We rent out welding stations to small metal shops, run them from our own depots and pay for every repair ourselves. We need a six-axis collaborative robot arm, bench-mounted and fitted for MIG welding, for 500 stations a year.

1. Carry 10 kg at the tool face, torch included, at a working radius of 1300 mm.
2. Turn at 120°/s in the two axes nearest the bench and at 180°/s in the other four.
3. Return to a taught point within ±0.1 mm.
4. With torch and hose fitted, work over an arc of 160° in front of the base. At bench height, one metre out, the torch must tilt 40° to every side and roll through 120°.
5. With the hose removed for other tools, turn a full turn either way in every axis, except the elbow, which needs 145° either way.
6. Take our air-cooled torch, 250 A at 60% duty. Its insulated shank is 34 mm across and its hose 40 mm. The feeder stands still behind the bench. Welding voltage must not reach the arm.
7. Offer a tool face to ISO 9409-1-50-4-M6, with an eight-pin M8 socket beside it.
8. Bolt to four M10 threads on a 180 mm square in the bench. The arm alone must also fit our other stands, which have four M8 threads on a 170 mm circle.
9. Run from our cabinet: 48 V DC, 20 A at most, about 350 W on average.
10. Work beside people. It must stop on contact. Either of two stop circuits alone must remove the drive and hold the arm. One person must be able to push the arm away when drive power is off.
11. Meet IP54, at 0 to 45 °C.
12. Weigh no more than 55 kg with the torch and everything that bolts to the bench.
13. Let one technician change any joint at the customer's site with hand tools, without cutting or soldering a wire.

---

**What the reach and the payload ask of each axis**

1. *Lengths.* I put 607 mm between shoulder and elbow, 568 mm between elbow and wrist, and 125 mm between the first and last wrist axes. That makes 1300 mm to the tool axis with the tool facing down. The flange itself can swing 1.34 m from the shoulder axis.

2. *Worst load.* The payload puts 10 × 9.81 × 1.34 = 131 N m on the shoulder. The arm's own weight, and about 1.3 kg of torch and mount on top of the 10 kg as a margin, bring this to an estimated 286 N m.

3. *Gear type.* A planetary gear with 3 arcminutes of play would let the tool move 1340 × 3/60 × π/180 = 1.2 mm. The target is ±0.1 mm, so all axes get strain wave gears with crossed roller bearings. A 20-bit encoder on each output resolves 2π × 1340/2²⁰ = 0.008 mm at the flange.

4. *Three joint sizes.* One size throughout would simplify spares. But gear, motor and brake weigh 5.0 kg in the large joint and 1.0 kg in the small one. Large units in the wrist would add 4.0 × 9.81 × (1.175 + 1.175 + 1.3) = 143 N m at the shoulder. I use two large joints, one medium and three small, all of one layout.

| Axis | Held load, N m | Motor × 101 × 0.7 | Gear, lasting / peak | Brake × 101 |
|---|---|---|---|---|
| J1 | none on a level bench | 283 | 281 / 433 | 404 |
| J2 | about 286 | 283 | 281 / 433 | 404 |
| J3 | about 130 | 141 | 140 / 204 | 202 |
| J4 | about 20 | 49 | 51 / 70 | 81 |
| J5 | about 11 | 49 | 51 / 70 | 81 |
| J6 | about 7, at the torch's 70 mm offset | 49 | 51 / 70 | 81 |

**A joint that comes out as one cartridge**

5. *Stack.* Gear, adapter plate, motor can, brake, encoder carrier and drive board form one module. It enters the housing from the output side and is held by twelve screws. The large housing is 152 mm across and 192 mm long with its cap.

6. *Rotor.* The C45 shaft runs in two thin ball bearings. The front one takes the gear's thrust both ways, between a shoulder and a retaining ring. The back one floats on a wave spring, so heat cannot load the pair.

7. *Centring.* The adapter plate's two pilots and its bearing seat are turned in one chucking. The loosest fits then put the wave generator 0.029 mm off the gear axis, before position errors.

8. *Heat.* A thermal pad leads the power stage's heat to the aluminium carrier, and on through the can to the housing.

**Joining links without visible bolts**

9. *Spigot and mouth.* At a joint's output, axial bolts have no tool access: the next housing turns 0.5 mm from the mouth. Instead, each spigot enters a mouth and countersunk screws hold it from the side under a rubber ring. The threads sit 0.15 mm nearer the shoulder than the countersinks, so the screws draw the faces together. A pin sets the angle.

10. *Strength.* At the shoulder's peak, the most loaded of fifteen M4 screws takes 4 × 433,000/(15 × 116) = 995 N, or 113 MPa in shear. The forearm's root has fifteen M3: 4 × 204,000/(15 × 63) = 863 N, or 172 MPa. Class 10.9 screws yield in shear at about 540 MPa.

11. *Links.* Tubes with bonded ends would add two joints to each load path. I cast each link in one piece. The upper arm's waist is 112 mm across with a 4.5 mm wall, and 433,000/39,300 gives 11 MPa. The forearm's is 77 mm with 3.5 mm: 204,000/14,200 gives 14 MPa. A356-T6 yields at about 165 MPa; the tapped spigots and countersunk mouths still have to be worked out for repeated load.

**Wires inside, welding hose outside**

12. *Wires.* Supply, stop lines and bus pass through a tube in each hollow shaft, which turns only with the joint's output. Through J6 go only the logic supply, earth and bus. The tightest run, at J6, twists 360°/0.28 m = 1290° per metre. Each joint has its own plugged harness.

13. *Hose.* A 40 mm hose cannot pass the wrist, where shaft and wave generator must also fit inside the gear's 43 mm flexspline. It runs outside, in three clips on three rods. Rubber-lined clamps hold the rods, so the links need no bosses. The controller narrows the axis ranges while the hose is fitted.

14. *Torch.* An adapter, a stem and a slit clamp hold the torch 70 mm off the tool axis. Its insulated shank is keyed in the clamp.

**Stopping and freeing the arm**

15. One stop line feeds the brake coils and each board's gate-driver converter; the other enables that converter. Opening either removes torque and closes the brakes. A separate battery-backed line releases one chosen brake. Under its 286 N m J2 would then fall, so a relay must short the released motor's windings to slow it. The sinking speed, and the added drag on the push, have to be tested. Contact is read from motor current, without torque sensors.

**Making, at 500 arms a year**

- Seven housings per arm, A356: gravity die cast, 3,500 a year in four shapes. Sand cores form the hollows; bores and faces are milled.
- Foot and two links, A356: sand cast on cores; ends milled, with a groove for sealant in the foot's sole.
- Cans, adapter plates, carriers and tool flange, 6061: turned and drilled.
- Output flanges: turned, in steel for J1 and J2 and in 7075 further out.
- Shafts, C45: turned, flats milled, seal track hardened, journals ground.
- Caps, ABS: injection moulded, 2.5 mm walls. Rings, silicone: compression moulded.
- Mounting plate, 20 mm steel: laser cut, drilled and tapped.
- Bought: gears, motors, brakes, encoders, bearings, seals, sockets, torch, hose clips and clamps.

**Assembly and service**

1. Bond stator and rotor; press the bearings on the shaft.
2. Join can, rotor and adapter plate; add gear, output flange and cable tube.
3. Add brake, encoder rings, carrier and board. Check the reading gap through the carrier's window.
4. Screw each module into its housing and press in the output seal.
5. Fill the groove in the foot's sole with sealant, slightly proud, and build upward from the plate, feeding the harnesses through. Drive the radial screws at each mouth and stretch its ring over them.
6. Plug in, then close the caps.
7. Fit torch, rods and hose.

To change a joint, set the arm beyond it on the stand, lift the cap panels, take off the caps, cut the harness's ties, unplug it, roll the rings at both its ends aside and undo the radial screws.

**Check against the brief**

The model that follows still lacks the winding relays and the service stand; it cannot be released without both.

| Need | Verdict |
|---|---|
| 1. 10 kg at 1300 mm | Reach met on the bare arm, to be tested with the hose. Load to be tested: with the torch counted in the 10 kg, J2 holds about 286 - 17 = 269 N m against 281 lasting, which leaves little for a load centred far beyond the flange |
| 2. Speeds | One axis at a time, to be tested: J2 draws up to 286 × 2.09/0.7/48 = 17.8 A, and logic and brakes up to 2 A more. That leaves 0.2 A for the motor's losses, which must be worked out; if they take more, J2 must slow too. Missed for J2 and J3 together at full load, which must slow to under three fifths. Full speed takes (286 × 2.09 + 130 × 3.14)/0.7/48 = 30 A, and neither sum counts the motors' own losses: does the buyer accept the slower move, or a stronger cabinet with heavier wires and plugs in the arm? |
| 3. ±0.1 mm | To be tested |
| 4. Welding room | Arc met, 180°. Roll of 135° and tilt of about 45° a metre out, to be tested together; nearer the base it tilts less outward |
| 5. Full turns | Met in axis range, ±360° and elbow ±160°, once the hose's rods and clamps are off too. Twist life to be tested |
| 6. Torch | Met for fit, with a 34 mm clamp bore and 40 mm clips; insulation to be tested |
| 7, 8. Interfaces | Met: four M6 on a 50 mm circle with a 63 mm pilot, and an eight-pin M8 socket; M10 holes on a 180 mm square in the plate, M8 holes on a 170 mm circle in the foot |
| 9. Supply | Missed as moves are now planned: the motors may take all 20 A, with logic and brakes on top. The controller must hold the motors to 18 A; 350 W average to be tested |
| 10. People | Missed until relays short a released motor's windings: their contacts' rating, their switching and their room on the boards have to be worked out. Two stop channels provided; contact force, sinking speed, and the push that moves a released axis through its gear, to be tested |
| 11. IP54, 0 to 45 °C | To be tested. Under a dry sole water could creep in to the wires, so the foot has a bead of sealant there, in a groove 3 mm wide and 1 mm deep, inside the screws and round the earth screw's pocket; it must be renewed whenever the foot is lifted |
| 12. 55 kg | Met by estimate, 49.5 kg without the hose |
| 13. Joint change | Missed until a stand carries the arm beyond a joint, which otherwise drops when the radial screws are undone; the stand's load and height have to be worked out. No wire is cut or soldered. In J3 to J6, one power plug's contacts must be unlatched from their housing to pass the board. For J1, about 31 kg of arm must come off first, in sections if one person lifts it |

Other weak spots:
- In two corners of the range the hose bends to 47 and 58 mm, tighter than the usual 80 mm. The axis ranges must be cut there, or the hose rerouted, and need 4 checked again.
- The encoder's reading gap falls to 0.06 mm at the very worst. Its maker must confirm that it reads there, or the carrier must sit higher.
- The axes have no hard stops, so the limits rest on the controller. Before release, either stops must be added or those limits made safety-rated.

design.py (build123d, millimetres) builds the pieces and their assembly, and ends with product, the parts list, where each made piece names the folder of its shop programs. Its other words: bodies: what moves as one, the first standing still; joins: how the copies of a body hold; joints: a tree, each at 0 in the pose drawn; couples: gears, screws, belts and cables; order: each copy with the way it comes from, and how far; show: about six seconds of the product at work; stands: false if it is held, hung or bolted down; mounted: what a wall, door or bench holds; yearly: how many are made in a year; spec: the ratings, loads, sizes and flows of such a product; drives: what moves each axis; tools: tool points with their payload; unit: two parts of one bought reducer or screw; harnesses: wires and cables with their ends, holds and runs, cut to length; tolerances: datums, sizes and fits that matter, by piece. Part 1 of 3:

FILE: design.py
"""Six-axis collaborative arm for 10 kg at 1300 mm, dressed for MIG welding."""

import math
from functools import cache
from types import SimpleNamespace

from build123d import *


# ---------------------------------------------------------------- axes and pose
SHOULDER_HEIGHT, UPPER_ARM_LENGTH, FOREARM_LENGTH = 176.5, 607, 568
JOINT_GAP = 0.5
SWING, LEAN, FOLD, PITCH, YAW, ROLL = 101, 8, 114, 31.5, 73, 9  # J1 to J6, from the upright home pose

# ---------------------------------------------------------------- fits and fasteners
FIT = 0.04  # comes off the shaft of a spigot, a pilot or a bonded seat
CLOSE_FIT, KEY_FIT, FLAT_FIT = 0.01, 0.02, 0.1  # play of a bearing ring that floats; of pins and tongues; of a rotor shaft's flats
JOURNAL, HUB_PRESS, PILOT_PRESS = 0.01, 0.037, 0.03  # interference of a rotor shaft in its bearings and in the wave generator; of the adapter plate's two pilots
EDGE = 0.5  # lead-in chamfer
LUG_T, TOOTHED_T = 0.8, 0.5  # a ring terminal under a screw, and a toothed washer
PITCHES = {2: 0.4, 2.5: 0.45, 3: 0.5, 4: 0.7, 5: 0.8, 6: 1, 8: 1.25, 10: 1, 12: 1, 20: 1.5}
TAP_DRILLS = {2: 1.6, 2.5: 2.05, 3: 2.5, 4: 3.3, 5: 4.2, 6: 5, 8: 6.8, 10: 9, 20: 18.5}
CLEARANCE = {2: 2.4, 2.5: 2.9, 3: 3.4, 4: 4.5, 5: 5.5, 6: 6.6, 8: 9, 10: 11}
COUNTERBORES = {2: 4.4, 2.5: 5, 3: 6, 4: 7.6, 5: 9, 6: 11, 8: 14, 10: 18}
FLAT_HEAD = 2.24  # ISO 10642: head, x d
SMALL_FLAT_HEADS = {3: (5.6, 0.35, 6), 4: (7.5, 0.45, 8)}  # DIN 965: head, height of its rim; the well for it
HEADS = {2: (3.8, 1.5), 2.5: (4.5, 2), 3: (5.5, 2.5), 4: (7, 3), 5: (8.5, 4), 6: (10, 5), 8: (13, 6)}  # ISO 4762: head, key

# ---------------------------------------------------------------- common to all joints
RING_T, RING_STRETCH = 2.5, 2  # the narrow rings are 8 wide to cover the heads of the radial screws
STATIONS = 16  # places round a spigot, the first for its pin
DRAW, ROW_POSITION, RADIAL_PLAY = 0.15, 0.08, 0.6  # the threads lie 0.07 to 0.23 nearer the shoulder than the countersinks, whose holes leave 0.3 a side
KEY_D, KEY_L, KEY_PROUD, KEY_Z, KEYWAY_L = 4, 8, 2.5, 4, 6.5  # the pin that clocks a spigot, and its slot in the mouth
PANEL_SINK, PANEL_BEVEL = 0.3, 2.5
PRY_NOTCH = (5, 8, 0.7)  # under the panel's edge
LABEL_ANGLE, LABEL_W, LABEL_H, LABEL_Z, LABEL_T = 175, 58, 75, 52, 0.3
CAP_WALL, PANEL_T, GASKET_T, GASKET_GAP, GASKET_W = 2.5, 1, 3, 2, 3.5  # foam, squeezed by a third
RIB_W, RIB_T, RIB_REACH, RIB_PLAY, RIB_STEP, RIB_DRAFT = 6, 1.5, 6, 0.25, 10, 0.5
BOARD_T, CAP_WELL, WELL_FLOOR = 1.6, 8.4, 2
PEGS_AT, PEG_PITCH, PEG_D = (-13.9, 24.7), 16.04, 3  # of the Mega-Fit motor header
BEARING_W, TAIL_BEARING_W, SHAFT_SEAL_W, SEAL_STEP = 7, 4, 4, 2
RING_ROOM, RING_PLAY, GROOVE_PLAY = 2.5, 0.03, 0.1  # between shaft seal and front bearing; of that bearing behind its retaining ring; of a ring in its groove
SPRING_GAP, SPRING_FREE = 1.2, 2.6  # wave spring behind a rotor, pressed by 1.05 to 1.5, 100 to 160 N
SPLINE_PILOT, PILOT_GROOVE_Z = 4, 1.3  # the flange's rim round the circular spline, and the O-ring's groove in it
FACE_CORD, THIN_CORD, GLANDS = 1.5, 1, {1.5: (2, 1.15), 1: (1.5, 0.76)}  # O-rings; width and depth of their grooves
ENCODER_H, CARRIER_T, CARRIER_PILOT, BOARD_GAP, BOARD_POST, POST_AF, POST_STUD = 10, 5, 2.5, 5, 6, 5, 5
WINDOW_CORNER, THERMAL_SQUEEZE = 5.5, 0.5
HEAD_SINK = 1.5  # of the read head's screws, whose tips stay inside it
SHAFT_TAIL, OUTPUT_RING_Z, TRACK_Z, SETTING = 3.5, 4.5, 6.5, 1  # behind the brake: the motor ring's seat, the output ring, both rings' tracks; room to set the output ring
POST_ANGLE, BRAKE_SCREW_ANGLE, CARRIER_SCREW_ANGLE, MOTOR_LEAD_ANGLE, BRAKE_LEAD_ANGLE, ENCODER_LEAD_ANGLE = 60, 30, 85, 120, 228, 250


class Sizes(SimpleNamespace):
    """A named set of sizes."""
    __hash__ = object.__hash__


def joint_sizes(**given):
    """One size of joint. Its z runs along the axis, from the housing's rim at the output to the cap; x points into the branch."""
    j = Sizes(**given)
    j.spline_end = j.spline_z + j.spline_w
    j.race_z, j.race_d = j.spline_end + 1, j.spline_d + 2
    j.gear_end = j.spline_z + j.gear_l
    j.brim_z = j.gear_end - j.brim_t
    j.can_z = j.gear_end + j.plate_t
    j.shoulder = j.can_z + j.can_flange
    j.plate_end = j.can_z + 3.5
    j.stack_z = j.plate_end + 1.5 + j.winding
    j.stack_end = j.stack_z + j.stack
    j.can_floor = j.stack_end + j.winding + 1.5
    j.can_end = j.can_floor + BEARING_W + 2.5
    j.spring_seat = j.can_end - 1.5
    j.back_bearing_z = j.spring_seat - SPRING_GAP - BEARING_W
    j.brake_end = j.can_end + j.brake_l
    j.carrier_top, j.skirt_d = j.brake_end + ENCODER_H + CARRIER_T, j.carrier_d - 6
    j.tube_shoulder = j.spline_z - SHAFT_SEAL_W - 1
    j.web_z = j.tube_shoulder - 6
    j.board_z = j.carrier_top + BOARD_GAP
    j.top = j.board_z + BOARD_T + j.rear.cap_post + CAP_WELL
    j.mouth = j.cap = j
    return j


# Encoders and board: one set for the arm's joints, one for the wrist's. feeds: contacts for each pole of the supply; pad: length, width, x and y under the bridge
ARM_REAR = Sizes(name="Arm", post_circle=68, cap_post=35, board_d=92, tail_d=34, shaft_bore=25, nose_seal=(30, 37), tube_d=22, tube_bore=17, tube_end=20,
                 tail_bearing="6704", tail_bearing_d=27, encoder_d=56, head_circle=44, window=26, pad=(46, 9, -15, 15), phases="UWV", feeds=4)
WRIST_REAR = Sizes(name="Wrist", post_circle=48, cap_post=30, board_d=66, tail_d=24, shaft_bore=19, nose_seal=(22, 28), tube_d=18, tube_bore=14, tube_end=17,
                   tail_bearing="6703", tail_bearing_d=23, encoder_d=40, head_circle=32, window=16, pad=(28, 6, -9.5, 12), phases="UVW", feeds=3)

# cam_seat: diameter and flats of the wave generator's seat; cam_ring: diameter, width and edge margin of its DIN 471 groove, and the ring's wall
# bearing_ring: diameter and width of the DIN 471 groove before the front bearing, and the ring's wall; spring: waves and thickness
# carrier_circle: the encoder carrier's screws, close to the skirt that bears them; they are tightened to 0.6 N m
LARGE = joint_sizes(
    name="Large", d=152, hub=87, reach=106, root=(148, 148), blend=6, ring_w=10.5, cap_h=51, slant=21, crown=133, panel=98,
    wall=5, dam=81, spigot_d=116, spigot_l=14, land=12, collar_d=122, seal_w=7, radial=(4, 12), radial_z=6, lip=3, skip=1, flange_screw=(5, 40),
    gear=32, gear_d=142, gear_l=42, gear_circle=132, gear_screw=(5, 50), tie_screw=(4, 35), brim_t=3.5,
    spline_z=8, spline_w=14, spline_d=110, spline_circle=100, flex_d=81, plate_t=6, can_flange=8, can_d=121, carrier_d=119,
    stator_d=115, rotor_d=74, rotor_bore=50, stack=25, winding=7, lead_r=45, lead_hole=9, shaft_d=40, bearing="6808",
    brake_d=104, brake_l=16, rear=ARM_REAR, motor_nm=4, brake_nm=4, rated=281, peak=433, speed=120,
    cam_seat=(38, 35.5), cam_ring=(36, 1.85, 3, 3.2), bearing_ring=(37.5, 1.85, 3.2), spring=(4, 0.55), carrier_circle=96,
    flange_metal="steel C45", gear_g=2940, stator_g=1000, rotor_g=400, brake_g=650)
MEDIUM = joint_sizes(
    name="Medium", d=118, hub=69, reach=74, root=(115, 115), blend=6, ring_w=8, cap_h=38, slant=20, crown=104, panel=78,
    wall=4.5, dam=65, spigot_d=89, spigot_l=11, land=9, collar_d=94, seal_w=6, radial=(3, 10), radial_z=4.5, lip=3, skip=1, flange_screw=(4, 30),
    gear=25, gear_d=110, gear_l=34, gear_circle=102, gear_screw=(4, 40), tie_screw=(3, 30), brim_t=3,
    spline_z=7, spline_w=10, spline_d=85, spline_circle=77, flex_d=63, plate_t=5, can_flange=5, can_d=91, carrier_d=89,
    stator_d=85, rotor_d=54, rotor_bore=41, stack=20, winding=6, lead_r=35, lead_hole=9, shaft_d=35, bearing="6807",
    brake_d=80, brake_l=16, rear=ARM_REAR, motor_nm=2, brake_nm=2, rated=140, peak=204, speed=180,
    cam_seat=(34, 31.5), cam_ring=(32.3, 1.6, 2.6, 3.2), bearing_ring=(33, 1.6, 3), spring=(4, 0.5), carrier_circle=ARM_REAR.post_circle,
    flange_metal="aluminium 7075-T6", gear_g=1310, stator_g=500, rotor_g=140, brake_g=380)
SMALL = joint_sizes(
    name="Small", d=89, hub=58, reach=66.5, root=(86, 86), blend=8, ring_w=8, cap_h=57, slant=25, crown=82, panel=57,
    wall=4, dam=54.5, spigot_d=63, spigot_l=10, land=9, collar_d=68, seal_w=5, radial=(3, 10), radial_z=4.5, lip=3, skip=2, flange_screw=(3, 25),
    gear=17, gear_d=80, gear_l=26.5, gear_circle=74, gear_screw=(3, 35), tie_screw=(2.5, 25), brim_t=2.5,
    spline_z=6, spline_w=6.5, spline_d=60, spline_circle=54, flex_d=43, plate_t=4, can_flange=6, can_d=65, carrier_d=64,
    stator_d=60, rotor_d=38, rotor_bore=30, stack=16, winding=4.5, lead_r=24.5, lead_hole=6, shaft_d=25, bearing="6805",
    brake_d=56, brake_l=14, rear=WRIST_REAR, motor_nm=0.7, brake_nm=0.8, rated=51, peak=70, speed=180,
    cam_seat=(24, 22.5), cam_ring=(22.9, 1.3, 1.7, 2.2), bearing_ring=(23.9, 1.3, 2.2), spring=(3, 0.55), carrier_circle=WRIST_REAR.post_circle,
    flange_metal="aluminium 7075-T6", gear_g=570, stator_g=200, rotor_g=50, brake_g=190)
GEAR_SCREWS, FLANGE_SCREWS, RATIO = 12, 16, 101  # a 100:1 gear with its flexspline held
FOREARM_ROOT = Sizes(**{**vars(SMALL), "skip": 1})  # a screw at every station, for the elbow's moment
ELBOW = Sizes(name="Elbow", d=MEDIUM.d, hub=58, reach=70, root=(115, 90), blend=3, top=126, mouth=FOREARM_ROOT, cap=MEDIUM,
              wall=4.5, post=60, lug_t=9)

# ---------------------------------------------------------------- plate, foot and links
PLATE_W, PLATE_T, PLATE_CORNER = 216, 20, 8
BENCH_BOLTS = 180
FOOT_H = SHOULDER_HEIGHT - LARGE.hub - JOINT_GAP
FOOT_D, FOOT_RIM, FOOT_CIRCLE, POCKET_R, SPOT_DEPTH = 191, 15, 170, 8.5, 3
FOOT_FLARE = [(190, FOOT_RIM), (178, 26), (166, 39), (157, 55), (LARGE.d, FOOT_H - LARGE.ring_w)]  # diameter, height
FOOT_BORE, SOCKET_Z, SOCKET_FACE, SOCKET_BOSS = 142, 32, 94, 34
EARTH_CIRCLE, EARTH_ANGLE, EARTH_POCKET = 154, 68, (20, 8)
SEALANT_BORE, SEALANT_MARGIN, SEALANT_W, SEALANT_T = 148, 1.5, 3, 1  # the bead in the sole, and its distance from the earth screw's pocket
FOOT_PIN_D, FOOT_PIN_L, FOOT_PIN_PROUD, FOOT_SLOT = 8, 20, 8, 2  # two dowels in the plate, for a hole and a slot in the sole
TIE_BAR, TIE_BAR_Y, TIE_BAR_Z = 10, -8, 20  # cast across the foot, holds the bus
UPPER_ARM = Sizes(ends=(LARGE, MEDIUM), length=UPPER_ARM_LENGTH - LARGE.reach - MEDIUM.reach, wall=4.5,
                  waist=[(145, 50), (132, 100), (122, 150), (114.5, 220), (112, 290), (114, 360)])
FOREARM = Sizes(ends=(FOREARM_ROOT, SMALL), length=FOREARM_LENGTH - ELBOW.reach - SMALL.reach, wall=3.5,
                waist=[(87, 45), (84, 92), (80, 139), (77, 216), (80, 292), (84, 339), (87, 386)])

# ---------------------------------------------------------------- tool flange (ISO 9409-1-50-4-M6) and torch
FLANGE_L, FLANGE_BODY, PILOT_D, TOOL_CIRCLE, RECESS_D, RECESS_L, PIN_D = 50, 43, 63, 50, 31.5, 6, 6
SEAM_Z, SEAM_W, SEAM_DEPTH = 21, 0.5, 0.3
TOOL_TIE, TOOL_TIE_PITCH, TOOL_TIE_HOLE = (14, -9), 7, 3  # two holes in the tool board for the tie that holds the bus
FLANGE_ROOM, TOOL_BOARD_D, TOOL_POST_CIRCLE, TOOL_SOCKET_ANGLE, TOOL_SOCKET_Z = 34, 58, 46, 117, 17
ADAPTER_T, STEM_W, STEM_D, STEM_H, STEM_CORNER, STEM_NOTCH = 15, 34, 32, 47, 6, (16, 3)
STEM_SCREWS, CLAMP_SCREW_Z = 18, 41
STEM_PINS, STEM_SLOT = 14, 1  # two pins in the adapter, for a hole and a slot in the stem
CLAMP_PIN_Z, TONGUE_W, TONGUE_L, GROOVE_L = 24, 14, 4, 4.5  # the clamp's tongue stands in a groove of the stem
TORCH_OFFSET, CLAMP_Z, CLAMP_H, CLAMP_W, CLAMP_TAIL, CLAMP_EAR, SLIT_W = 70, 82, 38, 42, 34, 22, 2
INSULATOR_D, INSULATOR_FLANGE = 34, 40
SHANK_D, SHANK_Z, CUFF_D, CUFF_Z, CUFF_L, TORCH_BORE = 30, 66, 45, 20, 62, 6
COLLAR_Z, COLLAR_D, COLLAR_L, HEX_AF, BOOT_Z, BOOT_L, NUT_D, NUT_Z, NUT_L = 128, 37, 26, 32, 181, 29, 27, 220, 22
NECK_D, NECK_STRAIGHT, NECK_R, NECK_BEND, NECK_END = 16, 33, 80, 22, 18
DIFFUSER_D, DIFFUSER_L, NOZZLE_L = 17, 20, 70

# ---------------------------------------------------------------- conduit supports
PAD_W, PAD_T, PAD_SQUEEZE, BAND_W, BAND_T, EAR_GAP, EAR_L, BOSS_L = 52, 3, 0.3, 24, 1.5, 18, 17, 14
BEAD_W, BEAD_H, BEAD_ARC, SADDLE_ARC, GUSSET_H, GUSSET_L = 12, 2, 116, 64, 5, 10
ROD_D, LONG_ROD, SHORT_ROD, ROD_THREAD, ROD_FOOT_THREAD, NUT_H = 6, 218, 100, 25, 17, 5.2  # the foot's thread runs out at its lock nut
HOLDER_L, HOLDER_W, HOLDER_T, HOLDER_SLOT, CLIP_OFFSET = 76, 46, 8, 36, 25.5
CONDUIT_D, CLIP_W, CLIP_T, CLIP_H = 40, 47, 15, 42
LID_Z, LID_T, LATCH_W, LATCH_L, LATCH_T, BARB = CLIP_H + CONDUIT_D / 2, 5, 9, 12, 1.5, 0.7
# The rods carry the conduit, about 4 N each and 30 N sideways at most, and are no handles.
SUPPORTS = [Sizes(name="Upper arm", d=114.5, z=221, turn=105, tilt=0, height=152, rod=SHORT_ROD, clips=(-1,)),
            Sizes(name="Rear forearm", d=80, z=139, turn=-90, tilt=0, height=252, rod=LONG_ROD, clips=(-1,)),
            Sizes(name="Front forearm", d=84, z=339, turn=-90, tilt=3.5, height=252, rod=LONG_ROD, clips=(-1, 1))]
BEZEL_D, BEZEL_H, BUTTON_D, BUTTON_H, BUTTON_HOLE = 43, 4, 20, 7, 7


# ================================================================ sketches and hole patterns
def chamfered(points):
    """Corners (diameter, z) of a turned outline; a third number chamfers that corner."""
    out = []
    for k, (d, z, *size) in enumerate(points):
        if not size:
            out.append((d, z))
        for near in (points[k - 1], points[(k + 1) % len(points)]) if size else ():
            share = size[0] / math.hypot((near[0] - d) / 2, near[1] - z)
            out.append((d + (near[0] - d) * share, z + (near[1] - z) * share))
    return list(dict.fromkeys(out))


def half_section(points, plane=Plane.XZ):
    with BuildSketch(plane) as sketch:
        with BuildLine():
            Polyline([(d / 2, z) for d, z in chamfered(points)], close=True)
        make_face()
    return sketch.sketch


def sleeve(bore, d, z0, z1, edge=0.3):
    return [(*corner, edge) if edge else corner for corner in ((bore, z0), (d, z0), (d, z1), (bore, z1))]


def bolt_circle(d, count, z, start=0, up=True):
    """Places on a face that looks up or down; their z points out of the face."""
    return [Rot(0, 0, start + 360 * k / count) * Pos(d / 2, 0, z) * Rot(0 if up else 180, 0, 0) for k in range(count)]


def spokes(d, count, z, start=0):
    """Places round a cylinder; their z points outward."""
    return [Rot(0, 0, start + 360 * k / count) * Pos(d / 2, 0, z) * Rot(0, 90, 0) for k in range(count)]


def plain(places, d, depth, through=True, ream=False, tap=0, mouth_d=0, mouth_l=0, cone=0):
    return Sizes(places=places, d=d, depth=depth, through=through, ream=ream, tap=tap, mouth_d=mouth_d, mouth_l=mouth_l, cone=cone)


def countersunk(places, screw, depth):
    return plain(places, CLEARANCE[screw], depth, cone=round(FLAT_HEAD * screw, 2))


def sunk(places, screw, sink, depth):
    return plain(places, CLEARANCE[screw], depth, mouth_d=COUNTERBORES[screw], mouth_l=sink)


def tapped(places, screw, length, through=False, depth=0):
    depth = depth or (length if through else length + 3 * PITCHES[screw])
    return plain(places, TAP_DRILLS[screw], depth, through, tap=screw, mouth_d=screw, mouth_l=length)


def reamed(places, d, depth):
    return plain(places, d, depth, False, ream=True)


def drill(*patterns):
    """Cuts hole patterns into the part that is being built."""
    for holes in patterns:
        with Locations(*holes.places):
            if holes.cone:
                CounterSinkHole(holes.d / 2, holes.cone / 2, holes.depth, 90)
            elif 0 < holes.mouth_l < holes.depth:
                CounterBoreHole(holes.d / 2, holes.mouth_d / 2, holes.mouth_l, holes.depth)
            else:
                Hole((holes.mouth_d or holes.d) / 2, holes.depth)


ON_FLOOR = (Align.CENTER, Align.CENTER, Align.MIN)
HANGING = (Align.CENTER, Align.CENTER, Align.MAX)


# ================================================================ mouth and spigot: how all links join
def screw_grip(j):
    """Length of a radial screw inside the spigot."""
    return j.radial[1] - j.lip


def radial_places(j, at, d, z):
    return [at * p for p in spokes(d, STATIONS, z)[1::j.skip]]


def mouth_holes(j, at):
    """Wells under the ring of a mouth whose face lies at `at`. The cones clamp the mouth on the spigot and draw its face against the shoulder"""
    size = j.radial[0]
    head, rim, well = SMALL_FLAT_HEADS[size]
    seat, floor = j.d - 2 * RING_T, j.spigot_d + 2 * (j.lip - rim) + well - head
    return [plain(radial_places(j, at, seat, -j.radial_z), well, (seat - floor) / 2, False),
            plain(radial_places(j, at, floor, -j.radial_z), size + RADIAL_PLAY, j.lip + 0.5, cone=well)]


def key_place(j, at):
    return at * spokes(j.spigot_d, 1, KEY_Z)[0]


def spigot_holes(j, at, through=False):
    return [tapped(radial_places(j, at, j.spigot_d, j.radial_z - DRAW), j.radial[0], screw_grip(j) + (3 if through else 1.5), through),
            reamed([key_place(j, at)], KEY_D, KEY_L - KEY_PROUD)]


def keyway(bore, at):
    """Slot for a clocking pin, on the x side of a bore whose face lies at `at`."""
    with BuildSketch(Plane(at)) as sketch, Locations((bore / 2, 0)):
        SlotCenterToCenter(2 * KEY_PROUD, KEY_D + KEY_FIT)
    return sketch.sketch


def mouth_cuts(j, at):
    """Sections of the ring's seat and of the bore's lead-in."""
    plane = Plane(at * Plane.XZ.location)
    seat = half_section(sleeve(j.d - 2 * RING_T, j.d + 6, -j.ring_w, 1, 0), plane)
    lead_in = half_section([(j.spigot_d - 2, 1), (j.spigot_d + 2 * EDGE + 2, 1), (j.spigot_d - 2, -EDGE - 1)], plane)
    return seat.faces() + lead_in.faces()


@cache
def make_ring(j):
    """As moulded, 2 under its seat; stretched on, it comes out to the skin."""
    seat = j.d - 2 * RING_T
    with BuildPart() as ring:
        revolve(half_section(sleeve(seat - RING_STRETCH, j.d - 0.7 * RING_STRETCH, -j.ring_w, 0, 0)), Axis.Z)
    return ring.part


# ================================================================ housings
def branch(j):
    """The face of a housing's branch."""
    return Pos(j.reach, 0, j.hub) * Rot(0, 90, 0)


def parting(j, lift=0.0):
    """The slanted face on which a housing ends."""
    return Plane(Pos(0, 0, j.top - j.cap.cap_h) * Rot(0, -j.cap.slant, 0) * Pos(0, 0, lift - GASKET_GAP))


@cache
def housing_skin(j, stock=0.0):
    """Barrel and branch, blended."""
    with BuildPart() as skin:
        Cylinder(j.d / 2, j.top, rotation=(0, 0, 180), align=ON_FLOOR)
        with BuildSketch(Plane(branch(j)).offset(-j.reach + j.d / 20)):
            Ellipse(j.root[1] / 2, j.root[0] / 2)
        with BuildSketch(Plane(branch(j)).offset(1 - j.mouth.ring_w)):
            Circle(j.mouth.d / 2)
        loft()
        fillet(skin.edges(Select.NEW), j.blend)
        extrude(skin.faces().filter_by(Plane.YZ).sort_by(Axis.X)[-1], j.mouth.ring_w - 1)
        split(bisect_by=parting(j, stock), keep=Keep.BOTTOM)
    return skin.part


def register_z(j):
    """From here up the barrel is bored, for the ribs of the cap."""
    return math.floor(j.top - j.cap.cap_h - (j.d / 2 - j.wall) * math.tan(math.radians(j.cap.slant)) - RIB_REACH)


@cache
def housing_room(j, stock=0.0):
    """What the core leaves hollow, with stock on the bores"""
    inside, m = j.d - 2 * j.wall, j.mouth
    neck, land = min(j.root[1], m.d) - 2 * j.wall, m.land
    bore = m.spigot_d - 2 * stock
    side = [(0, 0), (bore, 0), (bore, -land), (m.spigot_d, -land), (neck - 8, -land - 1), (neck, -land - 5), (neck, -j.reach), (0, -j.reach)]
    with BuildPart() as room:
        revolve(half_section(side, Plane(branch(j) * Plane.XZ.location)), branch(j).z_axis)
        if j is ELBOW:
            front, land = MEDIUM.spigot_d - 2 * stock, MEDIUM.land
            steps = [(front, 0), (front, land), (MEDIUM.spigot_d, land), (inside - 8, land + 1), (inside, land + 5)]
        else:
            with BuildSketch():  # the barrel stays shut round the gear
                Circle(j.d / 2 - 0.3)
                Rectangle(0.68 * j.d, j.d)
            extrude(amount=j.dam, mode=Mode.SUBTRACT)
            seat, throat = j.gear_d - 2 * stock, j.can_d + 2 - 2 * stock
            steps = [(seat, 0), (seat, j.shoulder - stock), (throat, j.shoulder - stock), (throat, j.dam), (inside, j.dam, 2)]
        steps += [(inside, register_z(j)), (inside - stock, register_z(j) + 2)] if stock else []
        with BuildPart(mode=Mode.PRIVATE) as barrel:
            revolve(half_section([(0, 0), *steps, (inside - stock, j.top), (0, j.top)]), Axis.Z)
        add(barrel.part, rotation=(0, 0, 180))
        if j is ELBOW:
            with BuildSketch(Plane.XY.offset(elbow_lug_z())):
                with PolarLocations(j.d / 2, 3, POST_ANGLE):
                    SlotOverall(j.d - ARM_REAR.post_circle + 12, 12)
            extrude(amount=-j.lug_t, mode=Mode.SUBTRACT)
    return room.part


def elbow_lug_z():
    return ELBOW.top - CAP_WELL - ELBOW.post


def housing_holes(j):
    if j is ELBOW:
        return tapped(bolt_circle(ARM_REAR.post_circle, 3, elbow_lug_z(), POST_ANGLE), 3, j.lug_t, through=True)
    size, length = j.gear_screw
    return tapped(bolt_circle(j.gear_circle, GEAR_SCREWS, j.shoulder, 15, up=False), size, j.race_z + length - j.shoulder + 1.5)


ELBOW_MOUTH = Rot(0, 180, 0)


@cache
def make_housing(j):
    with BuildPart() as housing:
        add(housing_skin(j))
        add(housing_room(j), mode=Mode.SUBTRACT)
        revolve(mouth_cuts(j.mouth, branch(j)), branch(j).z_axis, mode=Mode.SUBTRACT)
        extrude(keyway(j.mouth.spigot_d, branch(j)), -KEYWAY_L, mode=Mode.SUBTRACT)
        drill(*mouth_holes(j.mouth, branch(j)), housing_holes(j))
        if j is ELBOW:
            revolve(mouth_cuts(MEDIUM, ELBOW_MOUTH), Axis.Z, mode=Mode.SUBTRACT)
            extrude(keyway(MEDIUM.spigot_d, ELBOW_MOUTH), -KEYWAY_L, mode=Mode.SUBTRACT)
            drill(*mouth_holes(MEDIUM, ELBOW_MOUTH))
        else:
            seat, floor = j.gear_d + SEAL_STEP, j.seal_w + 1  # the output seal is pressed down to this step
            revolve(half_section([(0, 0), (seat + 2 * EDGE, 0), (seat, EDGE), (seat, floor), (0, floor)]), Axis.Z, mode=Mode.SUBTRACT)
    return housing.part


@cache
def make_label():
    """The rating plate on J1's housing, without its print."""
    with BuildPart() as label:
        revolve(half_section(sleeve(LARGE.d, LARGE.d + 2 * LABEL_T, 0, LARGE.top, 0)), Axis.Z)
        with BuildSketch(Plane(spokes(0, 1, LABEL_Z, LABEL_ANGLE)[0])):
            RectangleRounded(LABEL_H, LABEL_W, 4)
        extrude(amount=LARGE.d, mode=Mode.INTERSECT)
    return label.part


# ================================================================ caps; z = 0 is the cap's top
def squircle(across, fullness, z=0.0, slant=0.0):
    """A face between a circle (fullness 2) and a square, on a plane that rises toward +x."""
    points = []
    for k in range(32):
        c, s = math.cos(math.pi * k / 16), math.sin(math.pi * k / 16)
        r = across / 2 / (abs(c) ** fullness + abs(s) ** fullness) ** (1 / fullness)
        points.append(Vector(r * c, r * s, z + r * c * math.tan(math.radians(slant))))
    tangent = lambda k: (points[(k + 1) % 32] - points[k - 1]).normalized() * (across * math.pi / 32)
    return Face(Wire([Edge.make_spline((points * 2)[k:k + 17], [tangent(k), tangent(k + 16)], parameters=list(range(17)), scale=False) for k in (0, 16)]))


def cap_sections(j, wall=0.0, roof=0.0):
    belly = 0.66 * j.d + 0.34 * j.crown
    return [squircle(j.d - 2 * wall, 2, -j.cap_h, j.slant), squircle(belly - 2 * wall, 2.1, -j.cap_h / 2, j.slant / 2), squircle(j.crown - 2 * wall, 2.4, -roof)]


@cache
def cap_skin(j):
    """The cap before it is hollowed: the panel's bevelled recess with its pry notch, and the screw wells."""
    with BuildPart() as skin:
        loft(cap_sections(j))
        fillet(skin.faces().sort_by(Axis.Z)[-1].edges(), 4)
        recess, floor = j.panel + 0.8, PANEL_T + PANEL_SINK
        loft([squircle(recess, 2.8, -floor), squircle(recess + 4 * PANEL_BEVEL, 2.8, floor)], ruled=True, mode=Mode.SUBTRACT)
        with BuildSketch(), Locations((j.panel / 2, 0)):
            RectangleRounded(*PRY_NOTCH[:2], 1.5)
        extrude(amount=-floor - PRY_NOTCH[2], taper=5, mode=Mode.SUBTRACT)
        with PolarLocations(j.rear.post_circle / 2, 3, POST_ANGLE):
            Cone(3, 3.2, CAP_WELL - WELL_FLOOR, align=HANGING, mode=Mode.SUBTRACT)
            Cylinder(CLEARANCE[3] / 2, CAP_WELL, align=HANGING, mode=Mode.SUBTRACT)
        if j is SMALL:
            Cylinder(BUTTON_HOLE / 2, CAP_WALL + PANEL_T, align=HANGING, mode=Mode.SUBTRACT)  # for the teach button's lead
    return skin.part


def cap_ribs(j, tabs=False):
    """Eleven ribs, or their ends, which reach into the housing and take a side push off the posts"""
    r, solids = j.d / 2 - j.wall - RIB_PLAY, []
    for angle in (axis + step for axis in range(0, 360, 90) for step in (-RIB_STEP, 0, RIB_STEP) if axis + step != POST_ANGLE + 120):
        tip = r * math.cos(math.radians(angle)) * math.tan(math.radians(j.slant)) - j.cap_h - RIB_REACH
        with BuildPart(mode=Mode.PRIVATE) as rib:
            for rise in (0, RIB_REACH + 4 if tabs else -tip):
                grown = rise * math.tan(math.radians(RIB_DRAFT))
                with BuildSketch(Plane.XY.offset(tip + rise).rotated((0, 0, angle))), Locations((r - RIB_W - grown, 0)):
                    Rectangle((RIB_W if tabs else RIB_W + j.wall) + 2 * grown, RIB_T + 2 * grown, align=(Align.MIN, Align.CENTER))
            loft(ruled=True)
            if tabs:
                chamfer(rib.edges().group_by(Axis.Z)[0].sort_by_distance((0, 0, tip))[-1], 1.2)
        solids.append(rib.part)
    return solids


@cache
def cap_room(j):
    with BuildPart() as room:
        loft(cap_sections(j, CAP_WALL, CAP_WALL + PANEL_T))
        fillet(room.faces().sort_by(Axis.Z)[-1].edges(), 1.5)
        with PolarLocations(j.rear.post_circle / 2, 3, POST_ANGLE):
            Cone(4.7, 5, CAP_WELL, align=HANGING, mode=Mode.SUBTRACT)
        add(cap_ribs(j), mode=Mode.SUBTRACT)
    return room.part


@cache
def make_cap(j):
    with BuildPart() as cap:
        add(cap_skin(j))
        add(cap_room(j), mode=Mode.SUBTRACT)
        add(cap_ribs(j, tabs=True))
    return cap.part


@cache
def make_panel(j, button=False):
    with BuildPart() as panel:
        extrude(squircle(j.panel, 2.8), PANEL_T, dir=(0, 0, 1))
        if button:
            Hole(BUTTON_D / 2 + 0.3)
    return panel.part


@cache
def make_gasket(j):
    stretch = 1 / math.cos(math.radians(j.slant))
    with BuildPart() as gasket:
        with BuildSketch():
            outer = j.d / 2 - 0.3
            Ellipse(outer * stretch, outer)
            Ellipse((outer - GASKET_W) * stretch, outer - GASKET_W, mode=Mode.SUBTRACT)
        extrude(amount=GASKET_T)
    return gasket.part


def bezel_profile():
    return [(BUTTON_D + 0.2, 0), (BEZEL_D, 0), (BEZEL_D, 1.5), (BEZEL_D - 5, 3), (BEZEL_D - 13, BEZEL_H), (BUTTON_D + 0.6, BEZEL_H)]


@cache
def make_bezel():
    with BuildPart() as bezel:
        revolve(half_section(bezel_profile()), Axis.Z)
    return bezel.part


@cache
def make_button():
    with BuildPart() as button:
        Cylinder(BUTTON_D / 2, BUTTON_H, align=ON_FLOOR)
        fillet(button.edges().sort_by(Axis.Z)[-1], 2)
    return button.part


# ================================================================ plate, foot and links
def plate_holes():
    return [tapped(bolt_circle(FOOT_CIRCLE, 4, PLATE_T, 45), 8, PLATE_T, through=True),
            countersunk([Pos(x * BENCH_BOLTS / 2, y * BENCH_BOLTS / 2, PLATE_T) for x in (-1, 1) for y in (-x, x)], 10, PLATE_T),
            reamed(bolt_circle(FOOT_CIRCLE, 2, PLATE_T), FOOT_PIN_D, FOOT_PIN_L - FOOT_PIN_PROUD)]


@cache
def make_plate():
    with BuildPart() as plate:
        with BuildSketch():
            RectangleRounded(PLATE_W, PLATE_W, PLATE_CORNER)
        extrude(amount=PLATE_T)
        drill(*plate_holes())
    return plate.part


FOOT_MOUTH = Pos(0, 0, FOOT_H)
BASE_SOCKET = Pos(0, SOCKET_FACE, SOCKET_Z) * Rot(-90, 0, 0)
EARTH_STUD = bolt_circle(EARTH_CIRCLE, 1, EARTH_POCKET[1], EARTH_ANGLE, up=False)[0]


def foot_holes():
    return [sunk(bolt_circle(FOOT_CIRCLE, 4, FOOT_RIM, 45), 8, SPOT_DEPTH, FOOT_RIM),
            tapped([BASE_SOCKET], 20, 14, depth=30), plain([EARTH_STUD * Pos(0, 0, EARTH_POCKET[1])], *EARTH_POCKET, False), tapped([EARTH_STUD], 4, 9)]


def foot_pin_hole():
    return reamed(bolt_circle(FOOT_CIRCLE, 1, 0, 180, up=False), FOOT_PIN_D + KEY_FIT, FOOT_PIN_PROUD + 1)


def foot_slot():
    with BuildSketch() as sketch, Locations((FOOT_CIRCLE / 2, 0)):
        SlotCenterToCenter(FOOT_SLOT, foot_pin_hole().d)
    return sketch.sketch


def sealant_groove():
    """Runs round the bore and the earth screw's pocket, inside the foot's screws."""
    with BuildSketch() as sketch:
        for width, mode in ((SEALANT_W, Mode.ADD), (0, Mode.SUBTRACT)):
            Circle(SEALANT_BORE / 2 + width, mode=mode)
            with PolarLocations(EARTH_CIRCLE / 2, 1, EARTH_ANGLE):
                Circle(EARTH_POCKET[0] / 2 + SEALANT_MARGIN + width, mode=mode)
    return sketch.sketch


@cache
def make_foot_sealant():
    """As it sits, pressed flush with the sole."""
    with BuildPart() as bead:
        extrude(sealant_groove(), SEALANT_T)
    return bead.part


@cache
def foot_room(stock=0.0):
    """What the core leaves hollow"""
    land, bore = FOOT_H - LARGE.land, LARGE.spigot_d - 2 * stock
    with BuildPart() as room:
        revolve(half_section([(0, -stock), (FOOT_BORE, -stock), (FOOT_BORE - 5, land - 10), (bore, land + stock), (bore, FOOT_H + stock), (0, FOOT_H + stock)]), Axis.Z)
        with Locations((0, TIE_BAR_Y, TIE_BAR_Z)):
            Cylinder(TIE_BAR / 2, FOOT_D, rotation=(0, 90, 0), mode=Mode.SUBTRACT)
    return room.part


@cache
def foot_skin(stock=0.0):
    flare = [(d / 2, z) for d, z in FOOT_FLARE]
    with BuildPart() as foot:
        with BuildSketch(Plane.XZ):
            with BuildLine():
                Spline(flare)
                Polyline(flare[-1], (LARGE.d / 2 - 0.3, FOOT_H + stock), (0, FOOT_H + stock), (0, -stock), (FOOT_D / 2 + stock / 30, -stock), flare[0])
            make_face()
        revolve(axis=Axis.Z)
        with BuildSketch(Plane.XY.offset(FOOT_RIM - 1)):  # boss for the socket
            with Locations((0, SOCKET_FACE - 13.5)):
                RectangleRounded(SOCKET_BOSS + 2, 32, 4)
        extrude(amount=SOCKET_Z + SOCKET_BOSS / 2 - FOOT_RIM + 1, taper=1.5)
        with BuildSketch(Plane.XY.offset(FOOT_RIM - 1)):
            with Locations((0, SOCKET_FACE - 13.5)):
                RectangleRounded(SOCKET_BOSS + 2, 32, 4)
        with BuildSketch(Plane.XY.offset(-stock)):
            with Locations((0, SOCKET_FACE - 13.5)):
                RectangleRounded(SOCKET_BOSS + 3, 33, 4.5)
        loft()
        for angle in range(45, 360, 90):  # bolt pockets
            for z, r in ((FOOT_RIM + 0.5, POCKET_R), (FOOT_H + 5, POCKET_R + 2)):
                with BuildSketch(Plane.XY.offset(z).rotated((0, 0, angle))):
                    with Locations((FOOT_CIRCLE / 2 + 15, 0)):
                        RectangleRounded(30 + 2 * r, 2 * r + 12, r)
            loft(mode=Mode.SUBTRACT)
    return foot.part


@cache
def make_foot():
    with BuildPart() as foot:
        add(foot_skin())
        add(foot_room(), mode=Mode.SUBTRACT)
        revolve(mouth_cuts(LARGE, FOOT_MOUTH), Axis.Z, mode=Mode.SUBTRACT)
        split(bisect_by=Plane(BASE_SOCKET), keep=Keep.BOTTOM)
        extrude(keyway(LARGE.spigot_d, FOOT_MOUTH), -KEYWAY_L, mode=Mode.SUBTRACT)
        drill(*mouth_holes(LARGE, FOOT_MOUTH), *foot_holes(), foot_pin_hole())
        extrude(foot_slot(), foot_pin_hole().depth, mode=Mode.SUBTRACT)
        extrude(sealant_groove(), SEALANT_T, mode=Mode.SUBTRACT)
    return foot.part


def link_ends(link):
    """Size and face of both ends; z points out of the link."""
    return list(zip(link.ends, (Rot(180, 0, 0), Pos(0, 0, link.length))))


def link_holes(link):
    return [holes for j, at in link_ends(link) for holes in spigot_holes(j, at, through=True)]


def spigot_bore(j):
    return j.spigot_d - 2 * (screw_grip(j) + 2)


@cache
def link_skin(link):
    outline = [(d / 2, z) for d, z in ((link.ends[0].d, 0), *link.waist, (link.ends[1].d, link.length))]
    with BuildPart() as skin:
        with BuildSketch(Plane.XZ):
            with BuildLine():
                Spline(outline)
                Polyline(outline[-1], (0, link.length), (0, 0), outline[0])
            make_face()
        revolve(axis=Axis.Z)
    return skin.part


@cache
def link_room(link, past=18):
    """The hollow of a link, which runs out through both spigots"""
    (a, b), top = link.ends, link.length
    outline = [(d / 2 - link.wall, z) for d, z in ((a.d - 1, 12), *link.waist, (b.d - 1, top - 12))]
    with BuildPart() as room:
        with BuildSketch(Plane.XZ):
            with BuildLine():
                Spline(outline)
                Polyline(outline[-1], (outline[-1][0] - 4, top - 7), (spigot_bore(b) / 2, top - 6), (spigot_bore(b) / 2, top + past), (0, top + past),
                         (0, -past), (spigot_bore(a) / 2, -past), (spigot_bore(a) / 2, 6), (outline[0][0] - 4, 7), outline[0])
            make_face()
        revolve(axis=Axis.Z)
    return room.part


@cache
def make_link(link):
    with BuildPart() as arm:
        add(link_skin(link))
        for j, at in link_ends(link):
            spigot = [(0, 0), (j.spigot_d - FIT, 0), (j.spigot_d - FIT, j.spigot_l, EDGE), (0, j.spigot_l)]
            revolve(half_section(spigot, Plane(at * Plane.XZ.location)), Axis.Z)
        add(link_room(link), mode=Mode.SUBTRACT)
        drill(*link_holes(link))
    return arm.part


# ================================================================ joint modules: made pieces
def bearing_d(j):
    return j.shaft_d + 12


def gear_places(j, z):
    return bolt_circle(j.gear_circle, GEAR_SCREWS, z, 15, up=False)


def tie_places(j, z):
    """Two screws that keep a module together outside its housing."""
    return bolt_circle(j.gear_circle, 2, z, 90, up=False)


def o_rings(j):
    """They shut the grease off from the screw holes: under the circular spline, round it, and on the flexspline's brim. groove: bore, diameter, from, to."""
    (wide, deep), (width, depth), bore, z = GLANDS[FACE_CORD], GLANDS[THIN_CORD], j.flex_d + 3, j.spline_z + PILOT_GROOVE_Z
    outside, foot = bore + 2 * FACE_CORD, j.can_d + 0.6
    return {"spline face": Sizes(bore=bore, cord=FACE_CORD, z=j.spline_z - deep / 2, groove=(outside - 2 * wide, outside, j.spline_z - deep, j.spline_z)),
            "spline rim": Sizes(bore=j.spline_d, cord=THIN_CORD, z=z + width / 2, groove=(j.spline_d - 1, j.spline_d + 1.5 * THIN_CORD, z, z + width)),
            "brim": Sizes(bore=j.can_d + 1, cord=THIN_CORD, z=j.gear_end + depth / 2, groove=(foot, foot + 2 * width, j.gear_end, j.gear_end + depth))}


def flange_face(j):
    """Where the next link's mouth seats; z points away from the joint."""
    return Pos(0, 0, -JOINT_GAP) * Rot(0, 180, 0)


def flange_profile(j):
    """Spigot, the output seal's track, the pilot for the gear, and seats for the nose seal and the cable tube."""
    front, room, (track, seal) = -JOINT_GAP - j.spigot_l, j.spigot_d - 2 * screw_grip(j) - 10, j.rear.nose_seal
    return [(room, front, EDGE), (j.spigot_d - FIT, front, EDGE), (j.spigot_d - FIT, -JOINT_GAP), (j.collar_d, -JOINT_GAP, EDGE),
            (j.collar_d, j.spline_z + SPLINE_PILOT, EDGE), (j.spline_d, j.spline_z + SPLINE_PILOT, 0.3), (j.spline_d, j.spline_z),
            (seal, j.spline_z, EDGE), (seal, j.spline_z - SHAFT_SEAL_W), (track + 2, j.spline_z - SHAFT_SEAL_W), (track + 2, j.tube_shoulder),
            (j.rear.tube_end, j.tube_shoulder, 0.3), (j.rear.tube_end, j.web_z, EDGE), (room, j.web_z)]


def flange_places(j, z):
    return bolt_circle(j.spline_circle, FLANGE_SCREWS, z, 180 / STATIONS, up=False)


def flange_holes(j):
    size, front = j.flange_screw[0], -JOINT_GAP - j.spigot_l
    return [sunk(flange_places(j, front), size, size, j.spline_z - front), *spigot_holes(j, flange_face(j))]


@cache
def make_output_flange(j):
    with BuildPart() as flange:
        revolve(half_section(flange_profile(j)), Axis.Z)
        for seal in ("spline face", "spline rim"):
            revolve(half_section(sleeve(*o_rings(j)[seal].groove, 0)), Axis.Z, mode=Mode.SUBTRACT)
        drill(*flange_holes(j))
    return flange.part


def cable_tube_profile(j):
    r, step, end = j.rear, j.brake_end + OUTPUT_RING_Z - SETTING, j.carrier_top + 1
    return [(r.tube_bore, j.web_z, 0.8), (r.tube_end - FIT, j.web_z, 0.3), (r.tube_end - FIT, j.tube_shoulder), (r.tube_d, j.tube_shoulder),
            (r.tube_d, step, 0.2), (r.tube_end - CLOSE_FIT, step), (r.tube_end - CLOSE_FIT, end, 0.3), (r.tube_bore, end, 0.8)]


@cache
def make_cable_tube(j):
    with BuildPart() as tube:
        revolve(half_section(cable_tube_profile(j)), Axis.Z)
    return tube.part


def front_bearing_z(j):
    return j.plate_end - BEARING_W


def shaft_seal_z(j):
    return front_bearing_z(j) - RING_ROOM - SHAFT_SEAL_W

def adapter_plate_profile(j):
    """Both pilots are light press fits, turned in one chucking with the bearing's seat: they centre the wave generator in the gear."""
    nose, face, seal_d, gear, can = shaft_seal_z(j) - 1, j.brim_z + 1, j.shaft_d + 7, j.can_d + PILOT_PRESS, j.stator_d + PILOT_PRESS
    return [(j.shaft_d + 3, nose), (seal_d + 7, nose, EDGE), (seal_d + 7, face), (gear, face, 0.3), (gear, j.gear_end),
            (j.gear_d - 0.2, j.gear_end, 0.3), (j.gear_d - 0.2, j.can_z, 0.3), (can, j.can_z), (can, j.plate_end, EDGE),
            (bearing_d(j), j.plate_end, EDGE), (bearing_d(j), front_bearing_z(j)), (seal_d, front_bearing_z(j), EDGE), (seal_d, nose + 1), (j.shaft_d + 3, nose + 1)]


def adapter_plate_holes(j):
    return [plain(gear_places(j, j.gear_end), CLEARANCE[j.gear_screw[0]], j.plate_t), plain(tie_places(j, j.gear_end), CLEARANCE[j.tie_screw[0]], j.plate_t)]


@cache
def make_adapter_plate(j):
    with BuildPart() as plate:
        revolve(half_section(adapter_plate_profile(j)), Axis.Z)
        revolve(half_section(sleeve(*o_rings(j)["brim"].groove, 0)), Axis.Z, mode=Mode.SUBTRACT)
        drill(*adapter_plate_holes(j))
    return plate.part


def motor_can_profile(j):
    seat, lip, step = j.spring_seat, bearing_d(j) - 6, j.can_end - CARRIER_PILOT
    return [(j.stator_d, j.can_z, EDGE), (j.gear_d - 0.2, j.can_z, 0.3), (j.gear_d - 0.2, j.shoulder, EDGE), (j.can_d, j.shoulder), (j.can_d, step, 0.3),
            (j.skirt_d - KEY_FIT, step), (j.skirt_d - KEY_FIT, j.can_end, 0.3), (lip, j.can_end), (lip, seat), (bearing_d(j) + CLOSE_FIT, seat), (bearing_d(j) + CLOSE_FIT, j.can_floor, EDGE),
            (j.stator_d - 2, j.can_floor), (j.stator_d - 2, j.stack_end), (j.stator_d, j.stack_end)]


def brake_screw_places(j, z):
    return bolt_circle(j.rear.post_circle, 3, z, BRAKE_SCREW_ANGLE)


def carrier_screw_places(j, z):
    return bolt_circle(j.carrier_circle, 3, z, CARRIER_SCREW_ANGLE)


def motor_can_holes(j):
    wall = j.can_end - j.can_floor
    return [plain(gear_places(j, j.can_z), CLEARANCE[j.gear_screw[0]], j.can_flange), tapped(tie_places(j, j.can_z), j.tie_screw[0], j.can_flange, through=True),
            tapped(brake_screw_places(j, j.can_end) + carrier_screw_places(j, j.can_end), 3, wall, through=True),
            plain(bolt_circle(2 * j.lead_r, 1, j.can_end, MOTOR_LEAD_ANGLE), j.lead_hole, wall)]


@cache
def make_motor_can(j):
    with BuildPart() as can:
        revolve(half_section(motor_can_profile(j)), Axis.Z)
        drill(*motor_can_holes(j))
    return can.part


def shaft_flats(j):
    """Across flats, diameter, from and to: for the wave generator, and for brake disc and encoder ring."""
    return [(j.cam_seat[1], j.cam_seat[0], j.spline_z + 1, shaft_seal_z(j) - 4.5), (j.rear.tail_d - 2, j.rear.tail_d, j.can_end + 1, j.brake_end + SHAFT_TAIL)]


def cam_groove(j):
    """Diameter, from and to of the groove whose ring keeps the wave generator against the shaft's shoulder."""
    d, width, margin, _ = j.cam_ring
    start = shaft_flats(j)[0][2] + margin
    return d, start, start + width


def bearing_groove(j):
    """Diameter, from and to of the groove whose ring hands the gear's thrust toward the cap to the front bearing."""
    d, width, _ = j.bearing_ring
    start = front_bearing_z(j) - RING_PLAY - (width - GROOVE_PLAY)
    return d, start, start + width


def rotor_shaft_profile(j):
    (_, nose_d, front, nose), (_, tail_d, tail, end) = shaft_flats(j)
    bore, journal, collar, back = j.rear.shaft_bore, j.shaft_d + JOURNAL, j.shaft_d + 3, j.back_bearing_z
    track, tip, hub = j.rear.nose_seal[0], j.spline_z - SHAFT_SEAL_W, nose_d + HUB_PRESS
    return [(bore, tip), (track, tip, 0.8), (track, front), (hub, front, EDGE), (hub, nose), (journal - 0.1, nose), (journal, nose + 1), (journal, j.plate_end), (collar, j.plate_end),
            (collar, j.stack_z - 2), (j.rotor_bore - FIT, j.stack_z - 2, EDGE), (j.rotor_bore - FIT, j.stack_end + 1), (j.rotor_bore + 3, j.stack_end + 1),
            (j.rotor_bore + 3, j.stack_end + 4), (collar, j.stack_end + 4), (collar, back), (journal, back), (journal, tail - 2, 0.3),
            (tail_d - FIT, tail - 2), (tail_d - FIT, end, 0.3), (bore, end)]


def double_d(across, d, z):
    with BuildSketch(Plane.XY.offset(z)) as sketch:
        Circle(d / 2)
        Rectangle(d + 2, across, mode=Mode.INTERSECT)
    return sketch.sketch


@cache
def make_rotor_shaft(j):
    with BuildPart() as shaft:
        revolve(half_section(rotor_shaft_profile(j)), Axis.Z)
        for root, *span in (cam_groove(j), bearing_groove(j)):
            revolve(half_section(sleeve(root, j.shaft_d + 1, *span, 0)), Axis.Z, mode=Mode.SUBTRACT)
        for across, d, z0, z1 in shaft_flats(j):
            with Locations((0, 0, z0)), GridLocations(0, across - FLAT_FIT + 4, 1, 2):
                Box(d, 4, z1 - z0, align=ON_FLOOR, mode=Mode.SUBTRACT)
    return shaft.part


def carrier_profile(j):
    """A cup over the brake, piloted on the motor can. It centres read head and tail bearing, and leads the bridge's heat to the can and the housing."""
    r, foot, head, top = j.rear, j.can_end - CARRIER_PILOT, j.brake_end + ENCODER_H, j.carrier_top
    seat, recess = r.tail_bearing_d + FIT, r.encoder_d + FIT
    return [(j.skirt_d, foot, 0.3), (j.carrier_d, foot, 0.3), (j.carrier_d, top, 1), (seat - 2, top), (seat - 2, head + TAIL_BEARING_W), (seat, head + TAIL_BEARING_W),
            (seat, head, 0.3), (recess, head), (recess, head - 1, 0.3), (j.skirt_d, head - 1)]


def carrier_holes(j):
    r, top = j.rear, j.carrier_top
    places = bolt_circle(r.post_circle, 3, top, POST_ANGLE)
    return [sunk(carrier_screw_places(j, top), 3, 3, CARRIER_T + 1), sunk(bolt_circle(r.head_circle, 2, top, 90), 2, HEAD_SINK, CARRIER_T),
            tapped(places, 3, CARRIER_T + 1, through=True), plain(places, COUNTERBORES[3], BOARD_POST - BOARD_GAP, False)]


def window_r(j):
    return j.rear.encoder_d / 2 + 1.5


@cache
def make_carrier(j):
    with BuildPart() as carrier:
        revolve(half_section(carrier_profile(j)), Axis.Z)
        with BuildSketch(Plane.XY.offset(j.brake_end)), PolarLocations(window_r(j), 3):  # windows for the leads
            RectangleRounded(j.carrier_d / 2, j.rear.window, WINDOW_CORNER, align=(Align.MIN, Align.CENTER))
        extrude(amount=ENCODER_H + CARRIER_T, mode=Mode.SUBTRACT)
        drill(*carrier_holes(j))
    return carrier.part


def board_bore(r):
    return r.tube_bore + 1


@cache
def make_drive_board(r):
    with BuildPart() as board:
        Cylinder(r.board_d / 2, BOARD_T, align=ON_FLOOR)
        Hole(board_bore(r) / 2)
        with PolarLocations(r.post_circle / 2, 3, POST_ANGLE):
            Hole(1.6)
        if r is ARM_REAR:
            with Locations(PEGS_AT), GridLocations(PEG_PITCH, 0, 2, 1):
                Hole(PEG_D / 2)
    return board.part


# ================================================================ joint modules: bought units
def threads_of(*patterns):
    return [{"male": False, "d": h.tap, "pitch": PITCHES[h.tap], "from": list(p.position), "to": list((p * Pos(0, 0, -h.mouth_l)).position)}
            for h in patterns for p in h.places]


def thread(male, d, z0, z1):
    return {"male": male, "d": d, "pitch": PITCHES[d], "from": [0, 0, z0], "to": [0, 0, z1]}


@cache
def make_sleeve(bore, d, width, edge=0.3):
    with BuildPart() as ring:
        revolve(half_section(sleeve(bore, d, 0, width, edge)), Axis.Z)
    return ring.part


@cache
def make_bearing_ring(seat, track, width):
    with BuildPart() as ring:
        revolve(half_section([(seat, 0, 0.3), (track, 0, 0.3), (track, width / 2 - 0.8), (track + 1.6, width / 2), (track, width / 2 + 0.8),
                              (track, width, 0.3), (seat, width, 0.3)]), Axis.Z)
    return ring.part


def make_inner_ring(bore, d, width):
    return make_bearing_ring(bore, bore + 0.32 * (d - bore), width)


def make_outer_ring(bore, d, width):
    return make_bearing_ring(d, bore + 0.32 * (d - bore) + 0.04, width)


@cache
def make_lip_seal(shaft, d, width):
    with BuildPart() as seal:
        revolve(half_section([(shaft + 1.6, 0), (d + 0.25, 0, 0.3), (d + 0.25, width, 0.3), (d - 2.4, width), (d - 2.4, 1.5), (shaft + 3, 1.5),
                              (shaft + 2.4, width - 0.5), (shaft + 0.6, width - 0.5), (shaft - 0.3, width - 1.3)]), Axis.Z)
    return seal.part


@cache
def make_grommet(r):
    """Lines a board's bore; the bus turns freely in it. z = 0 is the board's underside."""
    bore, seat, lip = r.tube_bore - 2, board_bore(r) + 0.1, board_bore(r) + 2
    with BuildPart() as grommet:
        revolve(half_section([(bore, -2, 1), (lip, -2, 0.8), (lip, 0), (seat, 0), (seat, BOARD_T), (lip, BOARD_T), (lip, BOARD_T + 2, 0.8), (bore, BOARD_T + 2, 1)]), Axis.Z)
    return grommet.part


@cache
def make_wave_spring(j):
    waves, thickness = j.spring
    rise = (SPRING_GAP + 0.2 - thickness) / 2
    turns = [k * math.pi / (4 * waves) for k in range(8 * waves)]
    rims = [Edge.make_spline([Vector(d / 2 * math.cos(t), d / 2 * math.sin(t), rise * (1 + math.cos(waves * t)) - 0.1) for t in turns], periodic=True)
            for d in (bearing_d(j) - 6, bearing_d(j) - 0.4)]
    with BuildPart() as spring:
        add(Solid.extrude(Face.make_surface_from_curves(*rims), (0, 0, thickness)))
    return spring.part


@cache
def make_thermal_pad(r):
    with BuildPart() as pad:
        Box(*r.pad[:2], BOARD_GAP + THERMAL_SQUEEZE, align=ON_FLOOR)
    return pad.part


def inner_ring_holes(j):
    """The flange's screws pass through the circular spline and clamp it to the bearing."""
    size = j.flange_screw[0]
    return tapped(flange_places(j, j.spline_end), size, 2 * size + 1)


@cache
def make_circular_spline(j):
    with BuildPart() as spline:
        revolve(half_section(sleeve(j.flex_d + 0.4, j.spline_d - FIT, j.spline_z, j.spline_end, 0.4)), Axis.Z)
        drill(plain(flange_places(j, j.spline_z), CLEARANCE[j.flange_screw[0]], j.spline_w))
    return spline.part


def raceway(j, d):
    """The V on which the crossed rollers run."""
    middle, roller = (j.race_z + j.brim_z) / 2, j.gear / 7
    return [(d, middle - roller), (d + 2 * roller, middle), (d, middle + roller)]


@cache
def make_roller_inner_ring(j):
    d = j.race_d - 0.06
    with BuildPart() as ring:
        revolve(half_section([(j.flex_d + 3, j.spline_end), (d, j.spline_end), *raceway(j, d), (d, j.brim_z - 1), (j.flex_d + 3, j.brim_z - 1)]), Axis.Z)
        drill(inner_ring_holes(j))
    return ring.part


def tie_seat(j):
    return j.shoulder - 0.5 - j.tie_screw[1]


@cache
def make_roller_outer_ring(j):
    with BuildPart() as ring:
        revolve(half_section([(j.gear_d - FIT, j.brim_z), (j.gear_d - FIT, j.race_z, 0.2), (j.race_d, j.race_z), *raceway(j, j.race_d), (j.race_d, j.brim_z)]), Axis.Z)
        drill(plain(gear_places(j, j.race_z), CLEARANCE[j.gear_screw[0]], j.gear_l), sunk(tie_places(j, j.race_z), j.tie_screw[0], tie_seat(j) - j.race_z, j.gear_l))
    return ring.part


@cache
def make_flexspline(j):
    wall = 0.6
    with BuildPart() as hat:
        revolve(half_section([(j.flex_d - 2 * wall, j.spline_z + 1), (j.flex_d, j.spline_z + 1), (j.flex_d, j.brim_z), (j.gear_d - 0.2, j.brim_z),
                              (j.gear_d - 0.2, j.gear_end), (j.can_d, j.gear_end, 0.1), (j.can_d, j.brim_z + wall), (j.flex_d - 2 * wall, j.brim_z + wall)]), Axis.Z)
        drill(plain(gear_places(j, j.brim_z), CLEARANCE[j.gear_screw[0]], j.brim_t), plain(tie_places(j, j.brim_z), CLEARANCE[j.tie_screw[0]], j.brim_t))
    return hat.part


@cache
def make_wave_generator(j):
    """Its hub is bored to order: H6, with two flats and a recess for the retaining ring."""
    (across, d, z0, z1), floor = shaft_flats(j)[0], cam_groove(j)[2]
    recess = math.ceil(d + 2 * j.cam_ring[3])
    with BuildPart() as cam:
        revolve(half_section([(0, floor), (recess, floor), (recess, z0), (j.flex_d - 1.4, z0, 0.4), (j.flex_d - 1.4, j.spline_end, 0.4),
                              (d + 8, j.spline_end), (d + 8, z1), (0, z1)]), Axis.Z)
        extrude(double_d(across, d, z0), z1 - z0, mode=Mode.SUBTRACT)
    return cam.part


@cache
def make_retaining_ring(d, wall, z0, z1):
    """One open turn of flat wire, without ears; its gap lies toward a flat of the shaft."""
    with BuildPart() as ring:
        revolve(half_section(sleeve(d, d + 2 * wall, z0, z1, 0), Plane.XZ.rotated((0, 0, 95))), Axis.Z, 350)
    return ring.part


def make_cam_ring(j):
    d, z0, z1 = cam_groove(j)
    return make_retaining_ring(d, j.cam_ring[3], z0 + GROOVE_PLAY, z1)


def make_bearing_retainer(j):
    d, z0, z1 = bearing_groove(j)
    return make_retaining_ring(d, j.bearing_ring[2], z0 + RING_PLAY, z1 + RING_PLAY - GROOVE_PLAY)


@cache
def make_o_ring(j, seal):
    size = o_rings(j)[seal]
    with BuildPart() as ring:
        Torus((size.bore + size.cord) / 2, size.cord / 2)
    return ring.part


@cache
def make_stator(j):
    bore, d, z0, z1 = j.rotor_d + 1.2, j.stator_d - FIT, j.stack_z, j.stack_end
    with BuildPart() as stator:
        revolve(half_section(sleeve(bore, d, z0, z1, 0.4)), Axis.Z)
        revolve(half_section(sleeve(bore + 2, d - 4, z0 - j.winding, z1 + j.winding, 1.5)), Axis.Z)
    return stator.part


@cache
def make_magnet_rotor(j):
    with BuildPart() as rotor:
        revolve(half_section(sleeve(j.rotor_bore, j.rotor_d, j.stack_z - 1, j.stack_end + 1, 0.4)), Axis.Z)
    return rotor.part


def brake_disc_d(j):
    return j.rear.post_circle - 9


@cache
def make_brake_body(j):
    bore, room = j.rear.tail_d + 6, brake_disc_d(j) + 1.5
    with BuildPart() as brake:
        revolve(half_section([(bore, j.can_end), (j.brake_d, j.can_end, 0.5), (j.brake_d, j.brake_end, 0.5), (bore, j.brake_end),
                              (bore, j.can_end + 5.2), (room, j.can_end + 5.2), (room, j.can_end + 1.8), (bore, j.can_end + 1.8)]), Axis.Z)
        drill(sunk(brake_screw_places(j, j.brake_end), 3, j.brake_l - 10, j.brake_l), plain(carrier_screw_places(j, j.brake_end), CLEARANCE[3], j.brake_l))
        with BuildSketch(Plane.XY.offset(j.can_end)):  # notch for the motor's leads
            with PolarLocations(j.lead_r + 10, 1, MOTOR_LEAD_ANGLE):
                SlotCenterToCenter(20, j.lead_hole)
        extrude(amount=j.brake_l, mode=Mode.SUBTRACT)
    return brake.part
